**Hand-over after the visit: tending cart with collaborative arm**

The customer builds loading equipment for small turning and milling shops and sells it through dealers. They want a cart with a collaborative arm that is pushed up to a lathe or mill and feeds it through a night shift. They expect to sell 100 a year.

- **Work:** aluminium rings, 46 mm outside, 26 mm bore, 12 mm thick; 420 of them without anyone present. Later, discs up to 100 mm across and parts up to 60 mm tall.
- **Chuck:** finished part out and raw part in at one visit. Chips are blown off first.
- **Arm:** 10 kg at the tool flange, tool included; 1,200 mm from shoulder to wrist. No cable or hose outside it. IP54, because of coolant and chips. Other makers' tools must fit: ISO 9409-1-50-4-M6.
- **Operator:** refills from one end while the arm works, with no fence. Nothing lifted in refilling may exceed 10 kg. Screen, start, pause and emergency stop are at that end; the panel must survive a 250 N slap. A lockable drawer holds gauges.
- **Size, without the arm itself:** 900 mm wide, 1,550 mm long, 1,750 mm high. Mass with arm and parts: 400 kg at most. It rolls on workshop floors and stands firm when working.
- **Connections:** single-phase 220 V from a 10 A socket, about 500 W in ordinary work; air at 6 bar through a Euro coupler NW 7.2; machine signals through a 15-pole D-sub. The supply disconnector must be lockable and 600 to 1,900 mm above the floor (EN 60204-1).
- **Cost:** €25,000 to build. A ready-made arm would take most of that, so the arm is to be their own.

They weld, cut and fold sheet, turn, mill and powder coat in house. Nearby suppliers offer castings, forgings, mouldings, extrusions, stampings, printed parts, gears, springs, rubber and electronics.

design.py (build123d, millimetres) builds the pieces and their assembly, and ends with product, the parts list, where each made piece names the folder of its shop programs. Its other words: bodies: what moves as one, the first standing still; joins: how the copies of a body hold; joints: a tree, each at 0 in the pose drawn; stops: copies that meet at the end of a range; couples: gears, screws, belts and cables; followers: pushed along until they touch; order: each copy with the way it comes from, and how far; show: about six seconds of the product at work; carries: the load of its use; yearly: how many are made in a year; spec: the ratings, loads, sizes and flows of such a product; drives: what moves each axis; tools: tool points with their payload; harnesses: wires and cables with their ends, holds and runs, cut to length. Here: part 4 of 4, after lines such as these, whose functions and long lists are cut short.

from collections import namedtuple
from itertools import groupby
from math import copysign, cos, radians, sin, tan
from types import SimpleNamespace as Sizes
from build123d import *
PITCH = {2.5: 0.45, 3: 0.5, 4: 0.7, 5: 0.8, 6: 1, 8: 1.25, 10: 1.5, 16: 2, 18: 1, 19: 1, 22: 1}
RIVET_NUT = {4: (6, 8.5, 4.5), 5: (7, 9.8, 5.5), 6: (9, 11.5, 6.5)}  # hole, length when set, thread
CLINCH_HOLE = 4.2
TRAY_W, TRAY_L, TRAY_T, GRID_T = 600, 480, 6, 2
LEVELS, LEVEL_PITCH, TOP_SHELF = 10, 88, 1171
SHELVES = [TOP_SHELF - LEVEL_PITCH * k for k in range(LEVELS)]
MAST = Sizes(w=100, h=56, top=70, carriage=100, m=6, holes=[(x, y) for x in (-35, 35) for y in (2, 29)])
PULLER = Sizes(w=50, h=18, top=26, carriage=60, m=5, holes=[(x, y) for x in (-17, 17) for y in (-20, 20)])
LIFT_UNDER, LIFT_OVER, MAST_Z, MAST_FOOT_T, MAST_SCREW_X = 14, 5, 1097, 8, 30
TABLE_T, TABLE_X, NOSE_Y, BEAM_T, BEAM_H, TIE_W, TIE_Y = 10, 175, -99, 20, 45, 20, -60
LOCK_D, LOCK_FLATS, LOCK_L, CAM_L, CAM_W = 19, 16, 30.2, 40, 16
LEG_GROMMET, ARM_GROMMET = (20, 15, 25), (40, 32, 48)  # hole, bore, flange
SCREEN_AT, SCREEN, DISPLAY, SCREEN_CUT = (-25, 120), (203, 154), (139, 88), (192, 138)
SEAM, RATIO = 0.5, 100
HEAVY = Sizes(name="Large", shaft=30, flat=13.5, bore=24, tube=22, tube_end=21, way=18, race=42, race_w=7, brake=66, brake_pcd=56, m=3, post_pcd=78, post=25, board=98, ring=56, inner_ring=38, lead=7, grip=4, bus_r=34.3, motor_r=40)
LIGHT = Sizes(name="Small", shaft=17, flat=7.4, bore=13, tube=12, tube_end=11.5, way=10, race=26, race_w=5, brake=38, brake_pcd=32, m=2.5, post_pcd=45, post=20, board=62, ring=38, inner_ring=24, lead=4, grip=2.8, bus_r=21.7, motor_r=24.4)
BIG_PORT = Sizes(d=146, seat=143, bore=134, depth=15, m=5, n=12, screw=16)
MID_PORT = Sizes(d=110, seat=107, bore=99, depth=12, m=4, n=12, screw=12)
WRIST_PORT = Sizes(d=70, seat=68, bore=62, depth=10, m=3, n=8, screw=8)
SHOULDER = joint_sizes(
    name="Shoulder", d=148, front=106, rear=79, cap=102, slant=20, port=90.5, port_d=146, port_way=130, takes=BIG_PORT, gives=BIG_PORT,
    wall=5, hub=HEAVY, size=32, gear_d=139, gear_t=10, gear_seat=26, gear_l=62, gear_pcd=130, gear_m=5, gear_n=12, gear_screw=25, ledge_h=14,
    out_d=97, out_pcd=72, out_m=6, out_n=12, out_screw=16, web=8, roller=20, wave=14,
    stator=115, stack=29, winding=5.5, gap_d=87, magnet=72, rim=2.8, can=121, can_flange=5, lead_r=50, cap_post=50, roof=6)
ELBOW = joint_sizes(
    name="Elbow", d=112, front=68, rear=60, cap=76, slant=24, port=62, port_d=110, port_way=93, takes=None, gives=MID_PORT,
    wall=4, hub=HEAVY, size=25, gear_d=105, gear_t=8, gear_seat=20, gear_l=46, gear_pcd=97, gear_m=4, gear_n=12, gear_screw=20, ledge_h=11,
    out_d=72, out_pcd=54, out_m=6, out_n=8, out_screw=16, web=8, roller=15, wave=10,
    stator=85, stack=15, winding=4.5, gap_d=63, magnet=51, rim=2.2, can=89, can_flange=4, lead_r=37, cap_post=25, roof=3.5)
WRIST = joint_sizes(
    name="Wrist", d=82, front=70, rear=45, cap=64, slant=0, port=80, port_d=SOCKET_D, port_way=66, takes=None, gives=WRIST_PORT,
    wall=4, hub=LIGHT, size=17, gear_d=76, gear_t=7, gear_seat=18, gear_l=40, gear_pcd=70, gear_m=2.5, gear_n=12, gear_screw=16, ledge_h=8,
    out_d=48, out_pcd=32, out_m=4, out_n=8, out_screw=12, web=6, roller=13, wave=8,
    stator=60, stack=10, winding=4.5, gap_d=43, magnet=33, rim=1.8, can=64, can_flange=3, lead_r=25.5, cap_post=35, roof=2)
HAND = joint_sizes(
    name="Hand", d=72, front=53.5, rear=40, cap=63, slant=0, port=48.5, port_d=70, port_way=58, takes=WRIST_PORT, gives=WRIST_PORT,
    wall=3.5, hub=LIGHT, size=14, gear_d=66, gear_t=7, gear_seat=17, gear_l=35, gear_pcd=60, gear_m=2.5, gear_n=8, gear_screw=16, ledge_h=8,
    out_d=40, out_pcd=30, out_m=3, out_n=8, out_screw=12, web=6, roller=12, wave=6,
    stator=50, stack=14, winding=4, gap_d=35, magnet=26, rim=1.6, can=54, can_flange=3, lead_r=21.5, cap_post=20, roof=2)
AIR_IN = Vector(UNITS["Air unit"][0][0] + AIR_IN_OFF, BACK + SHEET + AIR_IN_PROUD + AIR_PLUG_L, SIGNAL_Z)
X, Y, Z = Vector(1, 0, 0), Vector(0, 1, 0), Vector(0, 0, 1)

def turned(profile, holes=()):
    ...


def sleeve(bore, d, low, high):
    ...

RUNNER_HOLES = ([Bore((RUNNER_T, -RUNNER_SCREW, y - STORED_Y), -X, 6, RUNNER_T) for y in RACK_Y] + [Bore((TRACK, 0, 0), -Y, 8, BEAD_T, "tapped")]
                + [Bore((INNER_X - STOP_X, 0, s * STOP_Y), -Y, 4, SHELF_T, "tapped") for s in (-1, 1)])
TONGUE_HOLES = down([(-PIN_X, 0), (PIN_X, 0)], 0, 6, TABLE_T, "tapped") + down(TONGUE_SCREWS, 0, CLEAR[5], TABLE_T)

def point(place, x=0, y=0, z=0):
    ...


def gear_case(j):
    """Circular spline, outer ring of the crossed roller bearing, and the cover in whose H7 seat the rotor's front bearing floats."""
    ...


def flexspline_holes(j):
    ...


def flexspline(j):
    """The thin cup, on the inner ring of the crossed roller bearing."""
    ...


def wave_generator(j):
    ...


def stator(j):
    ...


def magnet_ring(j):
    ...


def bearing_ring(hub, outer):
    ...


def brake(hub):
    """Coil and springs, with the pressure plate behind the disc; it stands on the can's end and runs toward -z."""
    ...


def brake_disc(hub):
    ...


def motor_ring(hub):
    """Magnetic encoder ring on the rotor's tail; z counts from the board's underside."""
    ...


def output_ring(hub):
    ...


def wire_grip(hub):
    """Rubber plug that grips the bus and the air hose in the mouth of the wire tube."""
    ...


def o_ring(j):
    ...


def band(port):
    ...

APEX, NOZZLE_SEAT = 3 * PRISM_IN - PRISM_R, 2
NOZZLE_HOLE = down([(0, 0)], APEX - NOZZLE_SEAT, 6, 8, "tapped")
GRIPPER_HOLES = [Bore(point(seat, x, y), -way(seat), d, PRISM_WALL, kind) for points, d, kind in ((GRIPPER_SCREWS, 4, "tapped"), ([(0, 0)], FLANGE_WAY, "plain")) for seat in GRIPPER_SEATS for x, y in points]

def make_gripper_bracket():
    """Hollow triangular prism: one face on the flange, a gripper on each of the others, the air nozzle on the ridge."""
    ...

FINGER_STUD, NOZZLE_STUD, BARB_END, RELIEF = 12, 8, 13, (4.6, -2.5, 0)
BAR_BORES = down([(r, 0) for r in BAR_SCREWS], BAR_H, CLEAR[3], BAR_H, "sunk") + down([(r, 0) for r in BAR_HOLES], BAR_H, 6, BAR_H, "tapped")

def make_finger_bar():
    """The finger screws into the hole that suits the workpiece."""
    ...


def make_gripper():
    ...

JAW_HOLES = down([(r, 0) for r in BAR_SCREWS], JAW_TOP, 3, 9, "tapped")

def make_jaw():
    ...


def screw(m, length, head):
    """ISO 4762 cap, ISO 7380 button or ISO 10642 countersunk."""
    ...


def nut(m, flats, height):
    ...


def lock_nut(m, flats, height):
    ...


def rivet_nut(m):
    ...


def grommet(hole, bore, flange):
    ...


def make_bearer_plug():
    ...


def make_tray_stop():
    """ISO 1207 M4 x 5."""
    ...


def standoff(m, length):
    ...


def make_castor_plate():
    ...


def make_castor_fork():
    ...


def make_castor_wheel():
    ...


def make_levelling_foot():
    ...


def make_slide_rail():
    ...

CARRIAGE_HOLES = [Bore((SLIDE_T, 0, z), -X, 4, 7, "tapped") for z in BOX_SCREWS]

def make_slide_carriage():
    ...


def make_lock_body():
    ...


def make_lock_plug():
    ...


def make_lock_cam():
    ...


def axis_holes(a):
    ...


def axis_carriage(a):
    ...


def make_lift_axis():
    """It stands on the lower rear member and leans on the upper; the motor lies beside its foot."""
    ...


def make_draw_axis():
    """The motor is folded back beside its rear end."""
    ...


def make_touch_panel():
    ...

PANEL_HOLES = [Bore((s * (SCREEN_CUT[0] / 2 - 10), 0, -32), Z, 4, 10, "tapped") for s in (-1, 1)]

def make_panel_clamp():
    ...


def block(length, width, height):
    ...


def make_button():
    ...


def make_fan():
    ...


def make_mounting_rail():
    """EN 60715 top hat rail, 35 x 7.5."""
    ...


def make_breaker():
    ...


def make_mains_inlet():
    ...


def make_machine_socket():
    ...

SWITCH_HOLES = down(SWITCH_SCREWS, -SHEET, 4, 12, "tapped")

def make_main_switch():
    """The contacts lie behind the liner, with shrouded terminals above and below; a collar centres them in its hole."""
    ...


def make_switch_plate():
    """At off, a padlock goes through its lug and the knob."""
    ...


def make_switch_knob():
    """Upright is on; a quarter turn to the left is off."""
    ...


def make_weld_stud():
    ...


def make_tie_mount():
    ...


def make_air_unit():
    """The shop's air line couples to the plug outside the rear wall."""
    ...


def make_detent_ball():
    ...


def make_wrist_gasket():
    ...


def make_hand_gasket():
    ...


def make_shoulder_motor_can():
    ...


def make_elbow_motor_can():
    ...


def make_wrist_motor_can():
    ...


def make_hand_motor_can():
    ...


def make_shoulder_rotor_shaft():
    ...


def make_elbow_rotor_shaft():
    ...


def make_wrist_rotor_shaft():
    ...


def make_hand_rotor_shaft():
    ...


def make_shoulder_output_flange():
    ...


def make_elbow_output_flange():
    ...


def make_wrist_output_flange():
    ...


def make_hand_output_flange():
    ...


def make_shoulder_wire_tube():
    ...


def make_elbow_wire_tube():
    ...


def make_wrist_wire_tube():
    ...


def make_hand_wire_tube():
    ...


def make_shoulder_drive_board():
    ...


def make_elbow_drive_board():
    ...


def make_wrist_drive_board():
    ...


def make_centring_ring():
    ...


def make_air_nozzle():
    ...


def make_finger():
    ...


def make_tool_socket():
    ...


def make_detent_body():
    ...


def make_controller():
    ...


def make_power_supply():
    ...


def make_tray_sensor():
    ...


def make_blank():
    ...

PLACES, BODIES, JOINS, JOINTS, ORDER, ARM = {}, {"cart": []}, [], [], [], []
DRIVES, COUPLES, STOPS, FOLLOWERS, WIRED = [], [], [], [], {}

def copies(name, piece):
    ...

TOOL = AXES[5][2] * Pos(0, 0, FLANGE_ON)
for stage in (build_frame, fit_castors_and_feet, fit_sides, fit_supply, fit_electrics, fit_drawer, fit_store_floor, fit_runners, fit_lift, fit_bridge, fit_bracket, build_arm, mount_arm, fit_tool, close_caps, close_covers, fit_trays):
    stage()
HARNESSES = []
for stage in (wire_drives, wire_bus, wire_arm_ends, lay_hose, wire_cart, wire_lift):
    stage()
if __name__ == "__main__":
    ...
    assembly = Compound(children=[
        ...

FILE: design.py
        *copies("Wrist gasket", make_wrist_gasket()),  # Wrist gasket
        *copies("Hand gasket", make_hand_gasket()),  # Hand gasket
        *copies("Shoulder motor can", make_shoulder_motor_can()),  # Shoulder motor can
        *copies("Elbow motor can", make_elbow_motor_can()),  # Elbow motor can
        *copies("Wrist motor can", make_wrist_motor_can()),  # Wrist motor can
        *copies("Hand motor can", make_hand_motor_can()),  # Hand motor can
        *copies("Shoulder rotor shaft", make_shoulder_rotor_shaft()),  # Shoulder rotor shaft
        *copies("Elbow rotor shaft", make_elbow_rotor_shaft()),  # Elbow rotor shaft
        *copies("Wrist rotor shaft", make_wrist_rotor_shaft()),  # Wrist rotor shaft
        *copies("Hand rotor shaft", make_hand_rotor_shaft()),  # Hand rotor shaft
        *copies("Shoulder output flange", make_shoulder_output_flange()),  # Shoulder output flange
        *copies("Elbow output flange", make_elbow_output_flange()),  # Elbow output flange
        *copies("Wrist output flange", make_wrist_output_flange()),  # Wrist output flange
        *copies("Hand output flange", make_hand_output_flange()),  # Hand output flange
        *copies("Shoulder wire tube", make_shoulder_wire_tube()),  # Shoulder wire tube
        *copies("Elbow wire tube", make_elbow_wire_tube()),  # Elbow wire tube
        *copies("Wrist wire tube", make_wrist_wire_tube()),  # Wrist wire tube
        *copies("Hand wire tube", make_hand_wire_tube()),  # Hand wire tube
        *copies("Shoulder drive board", make_shoulder_drive_board()),  # Shoulder drive board
        *copies("Elbow drive board", make_elbow_drive_board()),  # Elbow drive board
        *copies("Wrist drive board", make_wrist_drive_board()),  # Wrist drive board
        *copies("Gripper bracket", make_gripper_bracket()),  # Gripper bracket
        *copies("Centring ring", make_centring_ring()),  # Centring ring
        *copies("Air nozzle", make_air_nozzle()),  # Air nozzle
        *copies("Finger bar", make_finger_bar()),  # Finger bar
        *copies("Finger", make_finger()),  # Finger
        *copies("Shoulder gear case", gear_case(SHOULDER)),  # Shoulder gear case
        *copies("Elbow gear case", gear_case(ELBOW)),  # Elbow gear case
        *copies("Wrist gear case", gear_case(WRIST)),  # Wrist gear case
        *copies("Hand gear case", gear_case(HAND)),  # Hand gear case
        *copies("Shoulder flexspline", flexspline(SHOULDER)),  # Shoulder flexspline
        *copies("Elbow flexspline", flexspline(ELBOW)),  # Elbow flexspline
        *copies("Wrist flexspline", flexspline(WRIST)),  # Wrist flexspline
        *copies("Hand flexspline", flexspline(HAND)),  # Hand flexspline
        *copies("Shoulder wave generator", wave_generator(SHOULDER)),  # Shoulder wave generator
        *copies("Elbow wave generator", wave_generator(ELBOW)),  # Elbow wave generator
        *copies("Wrist wave generator", wave_generator(WRIST)),  # Wrist wave generator
        *copies("Hand wave generator", wave_generator(HAND)),  # Hand wave generator
        *copies("Shoulder stator", stator(SHOULDER)),  # Shoulder stator
        *copies("Elbow stator", stator(ELBOW)),  # Elbow stator
        *copies("Wrist stator", stator(WRIST)),  # Wrist stator
        *copies("Hand stator", stator(HAND)),  # Hand stator
        *copies("Shoulder rotor", magnet_ring(SHOULDER)),  # Shoulder rotor
        *copies("Elbow rotor", magnet_ring(ELBOW)),  # Elbow rotor
        *copies("Wrist rotor", magnet_ring(WRIST)),  # Wrist rotor
        *copies("Hand rotor", magnet_ring(HAND)),  # Hand rotor
        *copies("Shoulder seal", o_ring(SHOULDER)),  # Shoulder seal
        *copies("Elbow seal", o_ring(ELBOW)),  # Elbow seal
        *copies("Wrist seal", o_ring(WRIST)),  # Wrist seal
        *copies("Hand seal", o_ring(HAND)),  # Hand seal
        *copies("Large bearing inner ring", bearing_ring(HEAVY, False)),  # Large bearing inner ring
        *copies("Small bearing inner ring", bearing_ring(LIGHT, False)),  # Small bearing inner ring
        *copies("Large bearing outer ring", bearing_ring(HEAVY, True)),  # Large bearing outer ring
        *copies("Small bearing outer ring", bearing_ring(LIGHT, True)),  # Small bearing outer ring
        *copies("Large brake", brake(HEAVY)),  # Large brake
        *copies("Small brake", brake(LIGHT)),  # Small brake
        *copies("Large brake disc", brake_disc(HEAVY)),  # Large brake disc
        *copies("Small brake disc", brake_disc(LIGHT)),  # Small brake disc
        *copies("Large motor encoder ring", motor_ring(HEAVY)),  # Large motor encoder ring
        *copies("Small motor encoder ring", motor_ring(LIGHT)),  # Small motor encoder ring
        *copies("Large output encoder ring", output_ring(HEAVY)),  # Large output encoder ring
        *copies("Small output encoder ring", output_ring(LIGHT)),  # Small output encoder ring
        *copies("Large wire grip", wire_grip(HEAVY)),  # Large wire grip
        *copies("Small wire grip", wire_grip(LIGHT)),  # Small wire grip
        *copies("Base band", band(BIG_PORT)),  # Base band
        *copies("Shoulder band", band(BIG_PORT)),  # Shoulder band
        *copies("Elbow band", band(MID_PORT)),  # Elbow band
        *copies("Wrist band", band(WRIST_PORT)),  # Wrist band
        *copies("Hand band", band(WRIST_PORT)),  # Hand band
        *copies("Tool socket", make_tool_socket()),  # Tool socket
        *copies("Gripper", make_gripper()),  # Gripper
        *copies("Jaw", make_jaw()),  # Jaw
        *copies("Castor plate", make_castor_plate()),  # Castor plate
        *copies("Castor fork", make_castor_fork()),  # Castor fork
        *copies("Castor wheel", make_castor_wheel()),  # Castor wheel
        *copies("Levelling foot", make_levelling_foot()),  # Levelling foot
        *copies("Slide rail", make_slide_rail()),  # Slide rail
        *copies("Slide carriage", make_slide_carriage()),  # Slide carriage
        *copies("Lock body", make_lock_body()),  # Lock body
        *copies("Lock plug", make_lock_plug()),  # Lock plug
        *copies("Lock cam", make_lock_cam()),  # Lock cam
        *copies("Lock nut M19", nut(19, 22, 3)),  # Lock nut M19
        *copies("Detent body", make_detent_body()),  # Detent body
        *copies("Detent ball", make_detent_ball()),  # Detent ball
        *copies("Tray stop", make_tray_stop()),  # Tray stop
        *copies("Lift axis", make_lift_axis()),  # Lift axis
        *copies("Lift carriage", axis_carriage(MAST)),  # Lift carriage
        *copies("Draw axis", make_draw_axis()),  # Draw axis
        *copies("Draw carriage", axis_carriage(PULLER)),  # Draw carriage
        *copies("Touch panel", make_touch_panel()),  # Touch panel
        *copies("Display", block(*DISPLAY, 1)),  # Display
        *copies("Panel clamp", make_panel_clamp()),  # Panel clamp
        *copies("Green button", make_button()),  # Green button
        *copies("Yellow button", make_button()),  # Yellow button
        *copies("Red button", make_button()),  # Red button
        *copies("Button nut", nut(22, 27, 5)),  # Button nut
        *copies("Controller", make_controller()),  # Controller
        *copies("Power supply", make_power_supply()),  # Power supply
        *copies("Mounting rail", make_mounting_rail()),  # Mounting rail
        *copies("Circuit breaker", make_breaker()),  # Circuit breaker
        *copies("Mains inlet", make_mains_inlet()),  # Mains inlet
        *copies("Main switch", make_main_switch()),  # Main switch
        *copies("Switch plate", make_switch_plate()),  # Switch plate
        *copies("Switch knob", make_switch_knob()),  # Switch knob
        *copies("Earth stud", screw(5, 16, "cap")),  # Earth stud
        *copies("Liner earth stud", make_weld_stud()),  # Liner earth stud
        *copies("Machine socket", make_machine_socket()),  # Machine socket
        *copies("Tray sensor", make_tray_sensor()),  # Tray sensor
        *copies("Sensor nut", nut(18, 24, 4)),  # Sensor nut
        *copies("Tie mount", make_tie_mount()),  # Tie mount
        *copies("Fan", make_fan()),  # Fan
        *copies("Air unit", make_air_unit()),  # Air unit
        *copies("Blank", make_blank()),  # Blank
        *copies("Dowel 8x24", turned([(0, 0), (8, 0, 0.6), (8, 24, 0.6), (0, 24)])),  # Dowel 8x24
        *copies("Dowel 6x14", turned([(0, 0), (6, 0, 0.5), (6, 14, 0.5), (0, 14)])),  # Dowel 6x14
        *copies("Toothed washer", turned(sleeve(5.3, 10, 0, 0.6))),  # Toothed washer
        *copies("Nut M5", nut(5, 8, 4.7)),  # Nut M5
        *copies("Lock nut M5", lock_nut(5, 8, 4.7)),  # Lock nut M5
        *copies("Lock nut M8", nut(8, 13, 4)),  # Lock nut M8
        *copies("Lock nut M10", lock_nut(10, 16, 8.4)),  # Lock nut M10
        *copies("Lock nut M16", nut(16, 24, 8)),  # Lock nut M16
        *copies("Clinch nut", turned([(3, -0.9), (CLINCH_HOLE, -0.9), (CLINCH_HOLE, 0), (6.3, 0), (6.3, 1.5), (3, 1.5)])),  # Clinch nut
        *copies("Rivet nut M4", rivet_nut(4)),  # Rivet nut M4
        *copies("Rivet nut M5", rivet_nut(5)),  # Rivet nut M5
        *copies("Rivet nut M6", rivet_nut(6)),  # Rivet nut M6
        *copies("Bearer plug", make_bearer_plug()),  # Bearer plug
        *copies("Leg grommet", grommet(*LEG_GROMMET)),  # Leg grommet
        *copies("Arm grommet", grommet(*ARM_GROMMET)),  # Arm grommet
        *copies("Wall screw", screw(5, 12, "button")),  # Wall screw
        *copies("Button screw M3x6", screw(3, 6, "button")),  # Button screw M3x6
        *copies("Button screw M4x6", screw(4, 6, "button")),  # Button screw M4x6
        *copies("Button screw M4x10", screw(4, 10, "button")),  # Button screw M4x10
        *copies("Button screw M5x12", screw(5, 12, "button")),  # Button screw M5x12
        *copies("Countersunk screw M3x8", screw(3, 8, "sunk")),  # Countersunk screw M3x8
        *copies("Countersunk screw M3x20", screw(3, 20, "sunk")),  # Countersunk screw M3x20
        *copies("Countersunk screw M4x12", screw(4, 12, "sunk")),  # Countersunk screw M4x12
        *copies("Countersunk screw M5x12", screw(5, 12, "sunk")),  # Countersunk screw M5x12
        *copies("Countersunk screw M5x16", screw(5, 16, "sunk")),  # Countersunk screw M5x16
        *copies("Screw M2.5x8", screw(2.5, 8, "cap")),  # Screw M2.5x8
        *copies("Screw M2.5x12", screw(2.5, 12, "cap")),  # Screw M2.5x12
        *copies("Screw M2.5x16", screw(2.5, 16, "cap")),  # Screw M2.5x16
        *copies("Screw M3x8", screw(3, 8, "cap")),  # Screw M3x8
        *copies("Screw M3x12", screw(3, 12, "cap")),  # Screw M3x12
        *copies("Screw M3x20", screw(3, 20, "cap")),  # Screw M3x20
        *copies("Screw M4x10", screw(4, 10, "cap")),  # Screw M4x10
        *copies("Screw M4x12", screw(4, 12, "cap")),  # Screw M4x12
        *copies("Screw M4x20", screw(4, 20, "cap")),  # Screw M4x20
        *copies("Screw M4x40", screw(4, 40, "cap")),  # Screw M4x40
        *copies("Screw M5x16", screw(5, 16, "cap")),  # Screw M5x16
        *copies("Screw M5x25", screw(5, 25, "cap")),  # Screw M5x25
        *copies("Screw M5x30", screw(5, 30, "cap")),  # Screw M5x30
        *copies("Screw M6x12", screw(6, 12, "cap")),  # Screw M6x12
        *copies("Screw M6x16", screw(6, 16, "cap")),  # Screw M6x16
        *copies("Screw M6x20", screw(6, 20, "cap")),  # Screw M6x20
        *copies("Screw M6x30", screw(6, 30, "cap")),  # Screw M6x30
        *copies("Screw M10x30", screw(10, 30, "cap")),  # Screw M10x30
        *copies("Screw M10x70", screw(10, 70, "cap")),  # Screw M10x70
        *copies("Standoff M2.5x20", standoff(2.5, 20)),  # Standoff M2.5x20
        *copies("Standoff M2.5x35", standoff(2.5, 35)),  # Standoff M2.5x35
        *copies("Standoff M3x25", standoff(3, 25)),  # Standoff M3x25
        *copies("Standoff M3x50", standoff(3, 50)),  # Standoff M3x50
    ])

ORANGE, BLACK, GRAPHITE = "#ff7a1a paint", "#1e1e1e paint", "#333333 paint"
STEEL, THIN_STEEL, ALLOY, CAST_ALLOY = "mild steel S235", "steel DC01", "aluminium 6061-T6", "aluminium A356"
CAM_LOCK = "quarter-turn drawer lock, barrel M19 by 30"
ISOLATOR = "rotary main switch, IEC 60947-3 disconnector, two poles, 400 V 32 A, 0-1, padlock handle, plate 64 x 64, IP65"
LIFT_UNIT = "ball screw axis 100, stroke 811, 5 mm a turn, with angled servo 48 V 200 W, brake and CAN drive, on foot mountings"
DRAW_UNIT = "ball screw axis 50, stroke 487, 5 mm a turn, with folded servo 48 V 100 W and CAN drive"


def threads(holes):
    return [{"male": False, "d": h.d, "pitch": PITCH[h.d], "from": h.at, "to": Vector(h.at) + h.along * h.depth} for h in holes if h.kind == "tapped"]


def thread(m, start, end, male=True):
    return [{"male": male, "d": m, "pitch": PITCH[m], "from": [0, 0, start], "to": [0, 0, end]}]


def made(folder, material, finish, **words):
    return {"folder": folder, "material": material, "finish": finish, **words}


def bought(name, material, finish, grams, **words):
    return {"bought": name, "material": material, "finish": finish, "grams": grams, **words}


def blind_nut(m, grams):
    _, length, threaded = RIVET_NUT[m]
    return bought(f"blind rivet nut M{m}, countersunk head, sheet 1.5-4, steel", "steel", "zinc steel", grams, threads=thread(m, threaded - length, -length, False))


def reducer(j):
    return f"strain wave reducer unit, size {j.size}, {RATIO} to 1, crossed roller output bearing, hollow wave generator"


def motor(j, torque):
    return f"frameless torque motor {j.stator} x {j.stack}, bore {j.magnet}, 48 V, {torque} N m at 3000 rpm"


def jaws(letter, travel):
    return {f"jaw {letter}{k}": travel for k in (1, 2, 3)}


def arm(*angles):
    return {f"J{n}": angle for n, angle in enumerate(angles, 1)}


OVER_TRAY, ON_BLANK, AT_CHUCK = arm(-13, -5.6, 11.2, 60.2, 18.2, 5.2), arm(-13.2, -3, 14.5, 54.8, 16.3, 3.9), arm(60, 4, -12, -64, -20, -66)

product = {
    "name": "CNC machine tending cart with cobot arm",
    "yearly": 100,
    "pieces": {
        "Bottom rail": made("bottom_rail", STEEL, BLACK),
        "Top rail": made("top_rail", STEEL, BLACK),
        "Rack upright": made("rack_upright", STEEL, BLACK),
        "Bay upright": made("bay_upright", STEEL, BLACK),
        "Arm post": made("arm_post", STEEL, BLACK),
        "Cross member": made("cross_member", STEEL, BLACK),
        "Rear member": made("rear_member", STEEL, BLACK),
        "Wall stub": made("wall_stub", STEEL, BLACK),
        "Slide bearer": made("slide_bearer", STEEL, BLACK),
        "Bolt spacer": made("bolt_spacer", STEEL, BLACK),
        "Corner plate": made("corner_plate", STEEL, BLACK),
        "Floor pan": made("floor_pan", THIN_STEEL, BLACK),
        "Drawer surround": made("drawer_surround", THIN_STEEL, BLACK),
        "Side skin": made("side_skin", THIN_STEEL, ORANGE),
        "Right rim": made("right_rim", THIN_STEEL, ORANGE),
        "Left rim": made("left_rim", THIN_STEEL, ORANGE),
        "Long cleat": made("long_cleat", THIN_STEEL, ORANGE),
        "Short cleat": made("short_cleat", THIN_STEEL, BLACK),
        "Door cleat": made("door_cleat", THIN_STEEL, GRAPHITE),
        "Side liner": made("side_liner", THIN_STEEL, BLACK),
        "Vent panel": made("vent_panel", THIN_STEEL, GRAPHITE),
        "Upper wall": made("upper_wall", THIN_STEEL, BLACK),
        "Lower wall": made("lower_wall", THIN_STEEL, BLACK),
        "Runner": made("runner", "aluminium 6063-T6", "dark grey steel", threads=threads(RUNNER_HOLES)),  # this finish on aluminium is hard anodising
        "Tray": made("tray", "aluminium 5052-H32", "aluminium"),
        "Grid plate": made("grid_plate", "aluminium 5052-H32", "aluminium"),
        "Store floor": made("store_floor", THIN_STEEL, BLACK),
        "Drip pan": made("drip_pan", THIN_STEEL, BLACK),
        "Table beam": made("table_beam", STEEL, BLACK),
        "Table arm": made("table_arm", ALLOY, "dark grey steel"),
        "Table tie": made("table_tie", ALLOY, "aluminium"),
        "Draw tongue": made("draw_tongue", ALLOY, "dark grey steel", threads=threads(TONGUE_HOLES)),
        "Draw pin": made("draw_pin", "stainless steel 303", "stainless steel", threads=thread(6, -TABLE_T, RELIEF[1])),
        "Drawer front": made("drawer_front", THIN_STEEL, BLACK),
        "Drawer grip": made("drawer_grip", THIN_STEEL, BLACK),
        "Drawer box": made("drawer_box", THIN_STEEL, BLACK),
        "Right leg": made("right_leg", THIN_STEEL, BLACK),
        "Left leg": made("left_leg", THIN_STEEL, BLACK),
        "Leg foot": made("leg_foot", STEEL, BLACK),
        "Leg cover": made("leg_cover", "stainless steel 304", "stainless steel"),
        "Leg window": made("leg_window", "acrylic", "#ff7a1a plastic"),
        "Bridge top": made("bridge_top", THIN_STEEL, BLACK),
        "Fascia": made("fascia", THIN_STEEL, BLACK),
        "Fascia rib": made("fascia_rib", STEEL, BLACK),
        "Screen frame": made("screen_frame", "acrylic", "#ff7a1a plastic"),
        "Bridge back": made("bridge_back", "stainless steel 304", "stainless steel"),
        "Wall plate": made("wall_plate", STEEL, BLACK),
        "Arm seat": made("arm_seat", STEEL, BLACK),
        "Gusset": made("gusset", STEEL, BLACK),
        "Apron": made("apron", STEEL, BLACK),
        "Arm base": made("arm_base", ALLOY, BLACK),
        "Arm collar": made("arm_collar", ALLOY, ORANGE),
        "Upper arm tube": made("upper_arm_tube", ALLOY, ORANGE),
        "Elbow bend": made("elbow_bend", CAST_ALLOY, ORANGE),
        "Forearm tube": made("forearm_tube", ALLOY, ORANGE),
        "Upper arm plug": made("upper_arm_plug", "foam", "dark grey plastic"),  # the plugs are PU foam
        "Forearm plug": made("forearm_plug", "foam", "dark grey plastic"),
        "Tool flange": made("tool_flange", ALLOY, "#1e1e1e paint"),
        "Shoulder housing": made("shoulder_housing", CAST_ALLOY, ORANGE),
        "Elbow housing": made("elbow_housing", CAST_ALLOY, ORANGE),
        "Wrist housing": made("wrist_housing", CAST_ALLOY, ORANGE),
        "Hand housing": made("hand_housing", CAST_ALLOY, ORANGE),
        "Shoulder cap": made("shoulder_cap", "PA12", "black plastic"),
        "Elbow cap": made("elbow_cap", "PA12", "black plastic"),
        "Wrist cap": made("wrist_cap", "PA12", "black plastic"),
        "Hand cap": made("hand_cap", "PA12", "black plastic"),
        "Shoulder gasket": made("shoulder_gasket", "foam", "black rubber"),
        "Elbow gasket": made("elbow_gasket", "foam", "black rubber"),
        "Wrist gasket": made("wrist_gasket", "foam", "black rubber"),
        "Hand gasket": made("hand_gasket", "foam", "black rubber"),
        "Shoulder motor can": made("shoulder_motor_can", ALLOY, "aluminium"),
        "Elbow motor can": made("elbow_motor_can", ALLOY, "aluminium"),
        "Wrist motor can": made("wrist_motor_can", ALLOY, "aluminium"),
        "Hand motor can": made("hand_motor_can", ALLOY, "aluminium"),
        "Shoulder rotor shaft": made("shoulder_rotor_shaft", "steel C45", "steel"),
        "Elbow rotor shaft": made("elbow_rotor_shaft", "steel C45", "steel"),
        "Wrist rotor shaft": made("wrist_rotor_shaft", "steel C45", "steel"),
        "Hand rotor shaft": made("hand_rotor_shaft", "steel C45", "steel"),
        "Shoulder output flange": made("shoulder_output_flange", "aluminium 7075-T6", "aluminium"),
        "Elbow output flange": made("elbow_output_flange", "aluminium 7075-T6", "aluminium"),
        "Wrist output flange": made("wrist_output_flange", "aluminium 7075-T6", "aluminium"),
        "Hand output flange": made("hand_output_flange", "aluminium 7075-T6", "aluminium"),
        "Shoulder wire tube": made("shoulder_wire_tube", ALLOY, "aluminium"),
        "Elbow wire tube": made("elbow_wire_tube", ALLOY, "aluminium"),
        "Wrist wire tube": made("wrist_wire_tube", ALLOY, "aluminium"),
        "Hand wire tube": made("hand_wire_tube", ALLOY, "aluminium"),
        "Shoulder drive board": made("shoulder_drive_board", "FR4", "green"),
        "Elbow drive board": made("elbow_drive_board", "FR4", "green"),
        "Wrist drive board": made("wrist_drive_board", "FR4", "green"),
        "Gripper bracket": made("gripper_bracket", ALLOY, "aluminium", threads=threads(NOZZLE_HOLE + GRIPPER_HOLES)),
        "Centring ring": made("centring_ring", "stainless steel 303", "stainless steel"),
        "Air nozzle": made("air_nozzle", "brass C360", "nickel", threads=thread(6, -NOZZLE_STUD, RELIEF[1])),
        "Finger bar": made("finger_bar", ALLOY, "aluminium", threads=threads(BAR_BORES)),
        "Finger": made("finger", "stainless steel 303", "stainless steel", threads=thread(6, -FINGER_STUD, RELIEF[1])),
        "Left liner": made("left_liner", THIN_STEEL, BLACK),
        "Shoulder gear case": bought(reducer(SHOULDER), "alloy steel", "grey steel", 2150),
        "Elbow gear case": bought(reducer(ELBOW), "alloy steel", "grey steel", 1000),
        "Wrist gear case": bought(reducer(WRIST), "alloy steel", "grey steel", 450),
        "Hand gear case": bought(reducer(HAND), "alloy steel", "grey steel", 330),
        "Shoulder flexspline": bought(reducer(SHOULDER), "bearing steel", "bright steel", 800, threads=threads(flexspline_holes(SHOULDER))),
        "Elbow flexspline": bought(reducer(ELBOW), "bearing steel", "bright steel", 380, threads=threads(flexspline_holes(ELBOW))),
        "Wrist flexspline": bought(reducer(WRIST), "bearing steel", "bright steel", 160, threads=threads(flexspline_holes(WRIST))),
        "Hand flexspline": bought(reducer(HAND), "bearing steel", "bright steel", 110, threads=threads(flexspline_holes(HAND))),
        "Shoulder wave generator": bought(reducer(SHOULDER), "alloy steel", "bright steel", 300),
        "Elbow wave generator": bought(reducer(ELBOW), "alloy steel", "bright steel", 140),
        "Wrist wave generator": bought(reducer(WRIST), "alloy steel", "bright steel", 60),
        "Hand wave generator": bought(reducer(HAND), "alloy steel", "bright steel", 35),
        "Shoulder stator": bought(motor(SHOULDER, 3.7), "laminated silicon steel, copper", "copper", 1020),
        "Elbow stator": bought(motor(ELBOW, 1.6), "laminated silicon steel, copper", "copper", 355),
        "Wrist stator": bought(motor(WRIST, 0.5), "laminated silicon steel, copper", "copper", 138),
        "Hand stator": bought(motor(HAND, 0.42), "laminated silicon steel, copper", "copper", 112),
        "Shoulder rotor": bought(motor(SHOULDER, 3.7), "steel ring with neodymium magnets", "nickel", 418),
        "Elbow rotor": bought(motor(ELBOW, 1.6), "steel ring with neodymium magnets", "nickel", 134),
        "Wrist rotor": bought(motor(WRIST, 0.5), "steel ring with neodymium magnets", "nickel", 54),
        "Hand rotor": bought(motor(HAND, 0.42), "steel ring with neodymium magnets", "nickel", 49),
        "Shoulder seal": bought("O-ring 136 x 1.5", "rubber NBR", "black rubber", 0.9),
        "Elbow seal": bought("O-ring 102 x 1.5", "rubber NBR", "black rubber", 0.7),
        "Wrist seal": bought("O-ring 73 x 1.5", "rubber NBR", "black rubber", 0.5),
        "Hand seal": bought("O-ring 63 x 1.5", "rubber NBR", "black rubber", 0.4),
        "Large bearing inner ring": bought("sealed ball bearing 6806-2RS 30x42x7", "bearing steel", "bright steel", 9),
        "Small bearing inner ring": bought("sealed ball bearing 6803-2RS 17x26x5", "bearing steel", "bright steel", 3),
        "Large bearing outer ring": bought("sealed ball bearing 6806-2RS 30x42x7", "bearing steel", "bright steel", 16),
        "Small bearing outer ring": bought("sealed ball bearing 6803-2RS 17x26x5", "bearing steel", "bright steel", 5),
        "Large brake": bought("hollow spring-applied brake 3.2 N m, 48 V 9 W", "steel", "blackened steel", 260),
        "Small brake": bought("hollow spring-applied brake 0.5 N m, 48 V 5 W", "steel", "blackened steel", 60),
        "Large brake disc": bought("hollow spring-applied brake 3.2 N m, 48 V 9 W", "steel", "steel", 40),
        "Small brake disc": bought("hollow spring-applied brake 0.5 N m, 48 V 5 W", "steel", "steel", 10),
        "Large motor encoder ring": bought("axial magnetic encoder ring 56, track of 20 poles 4 wide at the rim", "steel", "dark grey steel", 45),
        "Small motor encoder ring": bought("axial magnetic encoder ring 38, track of 20 poles 4 wide at the rim", "steel", "dark grey steel", 22),
        "Large output encoder ring": bought("magnetic encoder ring 38, N42, two poles across the diameter", "neodymium", "dark grey steel", 13),
        "Small output encoder ring": bought("magnetic encoder ring 24, N42, two poles across the diameter", "neodymium", "dark grey steel", 6),
        "Large wire grip": bought("two-hole cable grip insert 18", "rubber NBR", "black rubber", 1.6),
        "Small wire grip": bought("two-hole cable grip insert 10", "rubber NBR", "black rubber", 0.5),
        "Base band": bought("flat sealing band 140 x 15, black", "rubber NBR", "black rubber", 9),
        "Shoulder band": bought("flat sealing band 140 x 15, orange", "rubber NBR", "#ff7a1a plastic", 9),  # the orange bands are coloured rubber
        "Elbow band": bought("flat sealing band 105 x 12, orange", "rubber NBR", "#ff7a1a plastic", 6),
        "Wrist band": bought("flat sealing band 66.5 x 10, black", "rubber NBR", "black rubber", 3),
        "Hand band": bought("flat sealing band 66.5 x 10, orange", "rubber NBR", "#ff7a1a plastic", 3),
        "Tool socket": bought("M8 panel socket, 4 poles, with cap", "brass", "black plastic", 7, threads=thread(8, 0, -8)),
        "Gripper": bought("three-jaw servo gripper, self-locking, 14 mm a jaw, 130 N, CAN, 48 V 12 W", "aluminium", "aluminium", 300),
        "Jaw": bought("three-jaw servo gripper, self-locking, 14 mm a jaw, 130 N, CAN, 48 V 12 W", "hardened steel", "steel", 28, threads=threads(JAW_HOLES)),
        "Castor plate": bought("swivel castor 63 x 38, plate 76 x 76, 200 kg", "steel", "blackened steel", 170),
        "Castor fork": bought("swivel castor 63 x 38, plate 76 x 76, 200 kg", "steel", "blackened steel", 250),
        "Castor wheel": bought("swivel castor 63 x 38, plate 76 x 76, 200 kg", "PA6", "black plastic", 130),
        "Levelling foot": bought("levelling foot M16 x 100, pad 100", "steel", "zinc steel", 620, threads=thread(16, 40, 140)),
        "Slide rail": bought("ball bearing drawer slide 35 x 400", "steel", "zinc steel", 260),
        "Slide carriage": bought("ball bearing drawer slide 35 x 400", "steel", "zinc steel", 190, threads=threads(CARRIAGE_HOLES)),
        "Lock body": bought(CAM_LOCK, "zinc", "chrome", 29, threads=thread(19, 0, -30)),
        "Lock plug": bought(CAM_LOCK, "zinc", "chrome", 23, threads=thread(4, -LOCK_L - 1.8, 8 - LOCK_L, False)),
        "Lock cam": bought("flat cam 40 for a cam lock", "steel", "zinc steel", 11),
        "Lock nut M19": bought("panel nut M19 x 1", "steel", "zinc steel", 3, threads=thread(19, 0, 3, False)),
        "Detent body": bought("ball plunger M8 x 16, slot, steel, 15 to 30 N", "mild steel", "steel", 4.8, threads=thread(8, -16, 0)),
        "Detent ball": bought("ball plunger M8 x 16, slot, steel, 15 to 30 N", "hardened steel", "steel", 0.4),
        "Tray stop": bought("cheese head screw ISO 1207 M4 x 5, steel 8.8, zinc plated", "steel", "zinc steel", 1.2, threads=thread(4, 0, -5)),
        "Lift axis": bought(LIFT_UNIT, "aluminium", "dark grey paint", 11000),
        "Lift carriage": bought(LIFT_UNIT, "aluminium", "dark grey paint", 1100, threads=threads(axis_holes(MAST))),
        "Draw axis": bought(DRAW_UNIT, "steel", "blackened steel", 3400),
        "Draw carriage": bought(DRAW_UNIT, "steel", "blackened steel", 280, threads=threads(axis_holes(PULLER))),
        "Touch panel": bought("7 inch touch panel, 24 V 8 W, RS-485", "ABS", "black plastic", 650, threads=threads(PANEL_HOLES)),
        "Display": bought("7 inch touch panel, 24 V 8 W, RS-485", "glass", "#1590f0 plastic", 30),
        "Panel clamp": bought("mounting clamp for a touch panel", "steel", "zinc steel", 12),
        "Green button": bought("push button 22 mm, green, 1 NO, 24 V", "PA6", "#19d427 plastic", 45, threads=thread(22, 0, -20)),
        "Yellow button": bought("push button 22 mm, yellow, 1 NO, 24 V", "PA6", "#ecdc1a plastic", 45, threads=thread(22, 0, -20)),
        "Red button": bought("emergency stop button 22 mm, latching, 2 NC, 24 V", "PA6", "#e6161b plastic", 55, threads=thread(22, 0, -20)),
        "Button nut": bought("ring nut M22 x 1", "PA6", "black plastic", 2, threads=thread(22, 0, 5, False)),
        "Controller": bought("robot controller 220 V, with 48 V 1500 W supply, braking shunt, two-channel safety relays, CAN, RS-485 and 24 V I/O", "steel", "dark grey paint", 12000),
        "Power supply": bought("enclosed power supply 220 V to 24 V 108 W", "aluminium", "aluminium", 380),
        "Mounting rail": bought("top hat rail 35 x 7.5 x 100", "steel", "zinc steel", 35),
        "Circuit breaker": bought("circuit breaker, two poles, 230 V C10", "PA6", "light grey plastic", 220),
        "Mains inlet": bought("IEC C14 inlet with filter and two fuses T10 A, 250 V 10 A, flanged", "PA6", "black plastic", 70),
        "Main switch": bought(ISOLATOR, "PA6", "black plastic", 120, threads=threads(SWITCH_HOLES)),
        "Switch plate": bought(ISOLATOR, "PA6", "grey plastic", 22),
        "Switch knob": bought(ISOLATOR, "PA6", "black plastic", 18),
        "Earth stud": {"bought": "ISO4762 M5x16"},
        "Liner earth stud": bought("weld stud M5 x 16, ISO 13918 PT, steel 4.8, copper plated", STEEL, "copper plated steel", 2.1, threads=thread(5, 2, 16)),
        "Machine socket": bought("flanged feed-through D-sub 15 for the machine tool's signals", "PA6", "black plastic", 30),
        "Tray sensor": bought("optical distance sensor M18, 1 m, 24 V 1 W, 0 to 10 V", "brass", "nickel", 60, threads=thread(18, 0, -50)),
        "Sensor nut": bought("panel nut M18 x 1", "brass", "nickel", 6, threads=thread(18, 0, 4, False)),
        "Tie mount": bought("self-adhesive cable tie mount 19 x 19", "PA6", "black plastic", 1),
        "Fan": bought("fan 120 x 25 on a foot, 24 V 3 W", "PBT", "black plastic", 190),
        "Air unit": bought("air unit G1/4: shut-off valve, filter regulator 6 bar, blow valve 24 V 2 W, inlet extension with plug NW 7.2", "aluminium", "light grey paint", 700),
        "Blank": bought("workpiece: ring blank 46 x 26 x 12", "aluminium", "aluminium", 37, prop=True),
        "Dowel 8x24": {"bought": "ISO2338 8x24"},
        "Dowel 6x14": {"bought": "ISO2338 6x14"},
        "Toothed washer": bought("toothed lock washer DIN 6798 A 5.3", "spring steel", "zinc steel", 0.2),
        "Nut M5": {"bought": "ISO4032 M5"},
        "Lock nut M5": {"bought": "ISO7040 M5"},

        "Lock nut M8": {"bought": "ISO4035 M8"},
        "Lock nut M10": {"bought": "ISO7040 M10"},
        "Lock nut M16": {"bought": "ISO4035 M16"},
        "Clinch nut": {"bought": "CLINCH M3"},
        "Rivet nut M4": blind_nut(4, 1.1),
        "Rivet nut M5": blind_nut(5, 1.7),
        "Rivet nut M6": blind_nut(6, 3.5),
        "Bearer plug": bought("ribbed plug for tube 40 x 20 x 3", "LDPE", "black plastic", 4),
        "Leg grommet": bought("rubber grommet for a 20 mm hole, 20 x 15, 1.5 mm panel", "rubber", "black rubber", 1.7),
        "Arm grommet": bought("rubber grommet for a 40 mm hole, 40 x 32, 1.5 mm panel", "rubber", "black rubber", 5.5),
        "Wall screw": {"bought": "ISO7380 M5x12", "finish": "blackened steel"},
        "Button screw M3x6": {"bought": "ISO7380 M3x6"},
        "Button screw M4x6": {"bought": "ISO7380 M4x6"},
        "Button screw M4x10": {"bought": "ISO7380 M4x10"},
        "Button screw M5x12": {"bought": "ISO7380 M5x12"},
        "Countersunk screw M3x8": {"bought": "ISO10642 M3x8"},
        "Countersunk screw M3x20": {"bought": "ISO10642 M3x20"},
        "Countersunk screw M4x12": {"bought": "ISO10642 M4x12"},
        "Countersunk screw M5x12": {"bought": "ISO10642 M5x12"},
        "Countersunk screw M5x16": {"bought": "ISO10642 M5x16"},
        "Screw M2.5x8": {"bought": "ISO4762 M2.5x8"},
        "Screw M2.5x12": {"bought": "ISO4762 M2.5x12"},
        "Screw M2.5x16": {"bought": "ISO4762 M2.5x16"},
        "Screw M3x8": {"bought": "ISO4762 M3x8"},
        "Screw M3x12": {"bought": "ISO4762 M3x12"},
        "Screw M3x20": {"bought": "ISO4762 M3x20"},
        "Screw M4x10": {"bought": "ISO4762 M4x10"},
        "Screw M4x12": {"bought": "ISO4762 M4x12"},
        "Screw M4x20": {"bought": "ISO4762 M4x20"},
        "Screw M4x40": {"bought": "ISO4762 M4x40"},
        "Screw M5x16": {"bought": "ISO4762 M5x16"},
        "Screw M5x25": {"bought": "ISO4762 M5x25"},
        "Screw M5x30": {"bought": "ISO4762 M5x30"},
        "Screw M6x12": {"bought": "ISO4762 M6x12"},
        "Screw M6x16": {"bought": "ISO4762 M6x16"},
        "Screw M6x20": {"bought": "ISO4762 M6x20"},
        "Screw M6x30": {"bought": "ISO4762 M6x30"},
        "Screw M10x30": {"bought": "ISO4762 M10x30"},
        "Screw M10x70": {"bought": "ISO4762 M10x70"},
        "Standoff M2.5x20": bought("hexagon standoff M2.5 x 20, male and female", "brass", "nickel", 3.6, threads=thread(2.5, 0, -6) + thread(2.5, 20, 13, False)),
        "Standoff M2.5x35": bought("hexagon standoff M2.5 x 35, male and female", "brass", "nickel", 6.3, threads=thread(2.5, 0, -6) + thread(2.5, 35, 28, False)),
        "Standoff M3x25": bought("hexagon standoff M3 x 25, male and female", "brass", "nickel", 5.4, threads=thread(3, 0, -6) + thread(3, 25, 18, False)),
        "Standoff M3x50": bought("hexagon standoff M3 x 50, male and female", "brass", "nickel", 10.9, threads=thread(3, 0, -6) + thread(3, 50, 43, False)),
    },
    "bodies": BODIES,
    "joins": JOINS,
    "joints": JOINTS,
    "stops": STOPS,
    "couples": COUPLES,
    "followers": FOLLOWERS,
    "drives": DRIVES,
    "tools": [{"on": "Tool flange-1", "at": TOOL.position, "payload_kg": 10}],
    "harnesses": HARNESSES,
    "order": ORDER,
    "show": [{"move": OVER_TRAY | jaws("B", -7), "seconds": 0.8},
             {"move": ON_BLANK, "seconds": 0.4},
             {"move": jaws("B", -12.3), "seconds": 0.3},
             {"move": OVER_TRAY, "seconds": 0.4},
             {"move": AT_CHUCK | {"tray 4": -TRAY_L / 2, "lift": SHELVES[3] - TOP_SHELF + LIFT_OVER}, "seconds": 1.4},
             {"move": {"J6": AT_CHUCK["J6"] + 180, "draw": -TRAY_L / 3}, "seconds": 1.1},
             {"move": jaws("A", -13) | jaws("B", 0) | {"draw": 0}, "seconds": 0.8},
             {"move": arm(0, 0, 0, 0, 0, 0) | {"tray 4": 0, "lift": 0}, "seconds": 1.3}],
    "carries": [{"on": [tray], "newtons": 200} for tray in ("Tray-1", "Tray-3")],
    "spec": {"grams": 350000, "volts": 220, "watts": 500,
             "flows": [{"of": "air", "bar": 6, "in": AIR_IN - Y * 2, "out": point(TOOL, z=APEX + 3), "bore": 1.6}]},
}
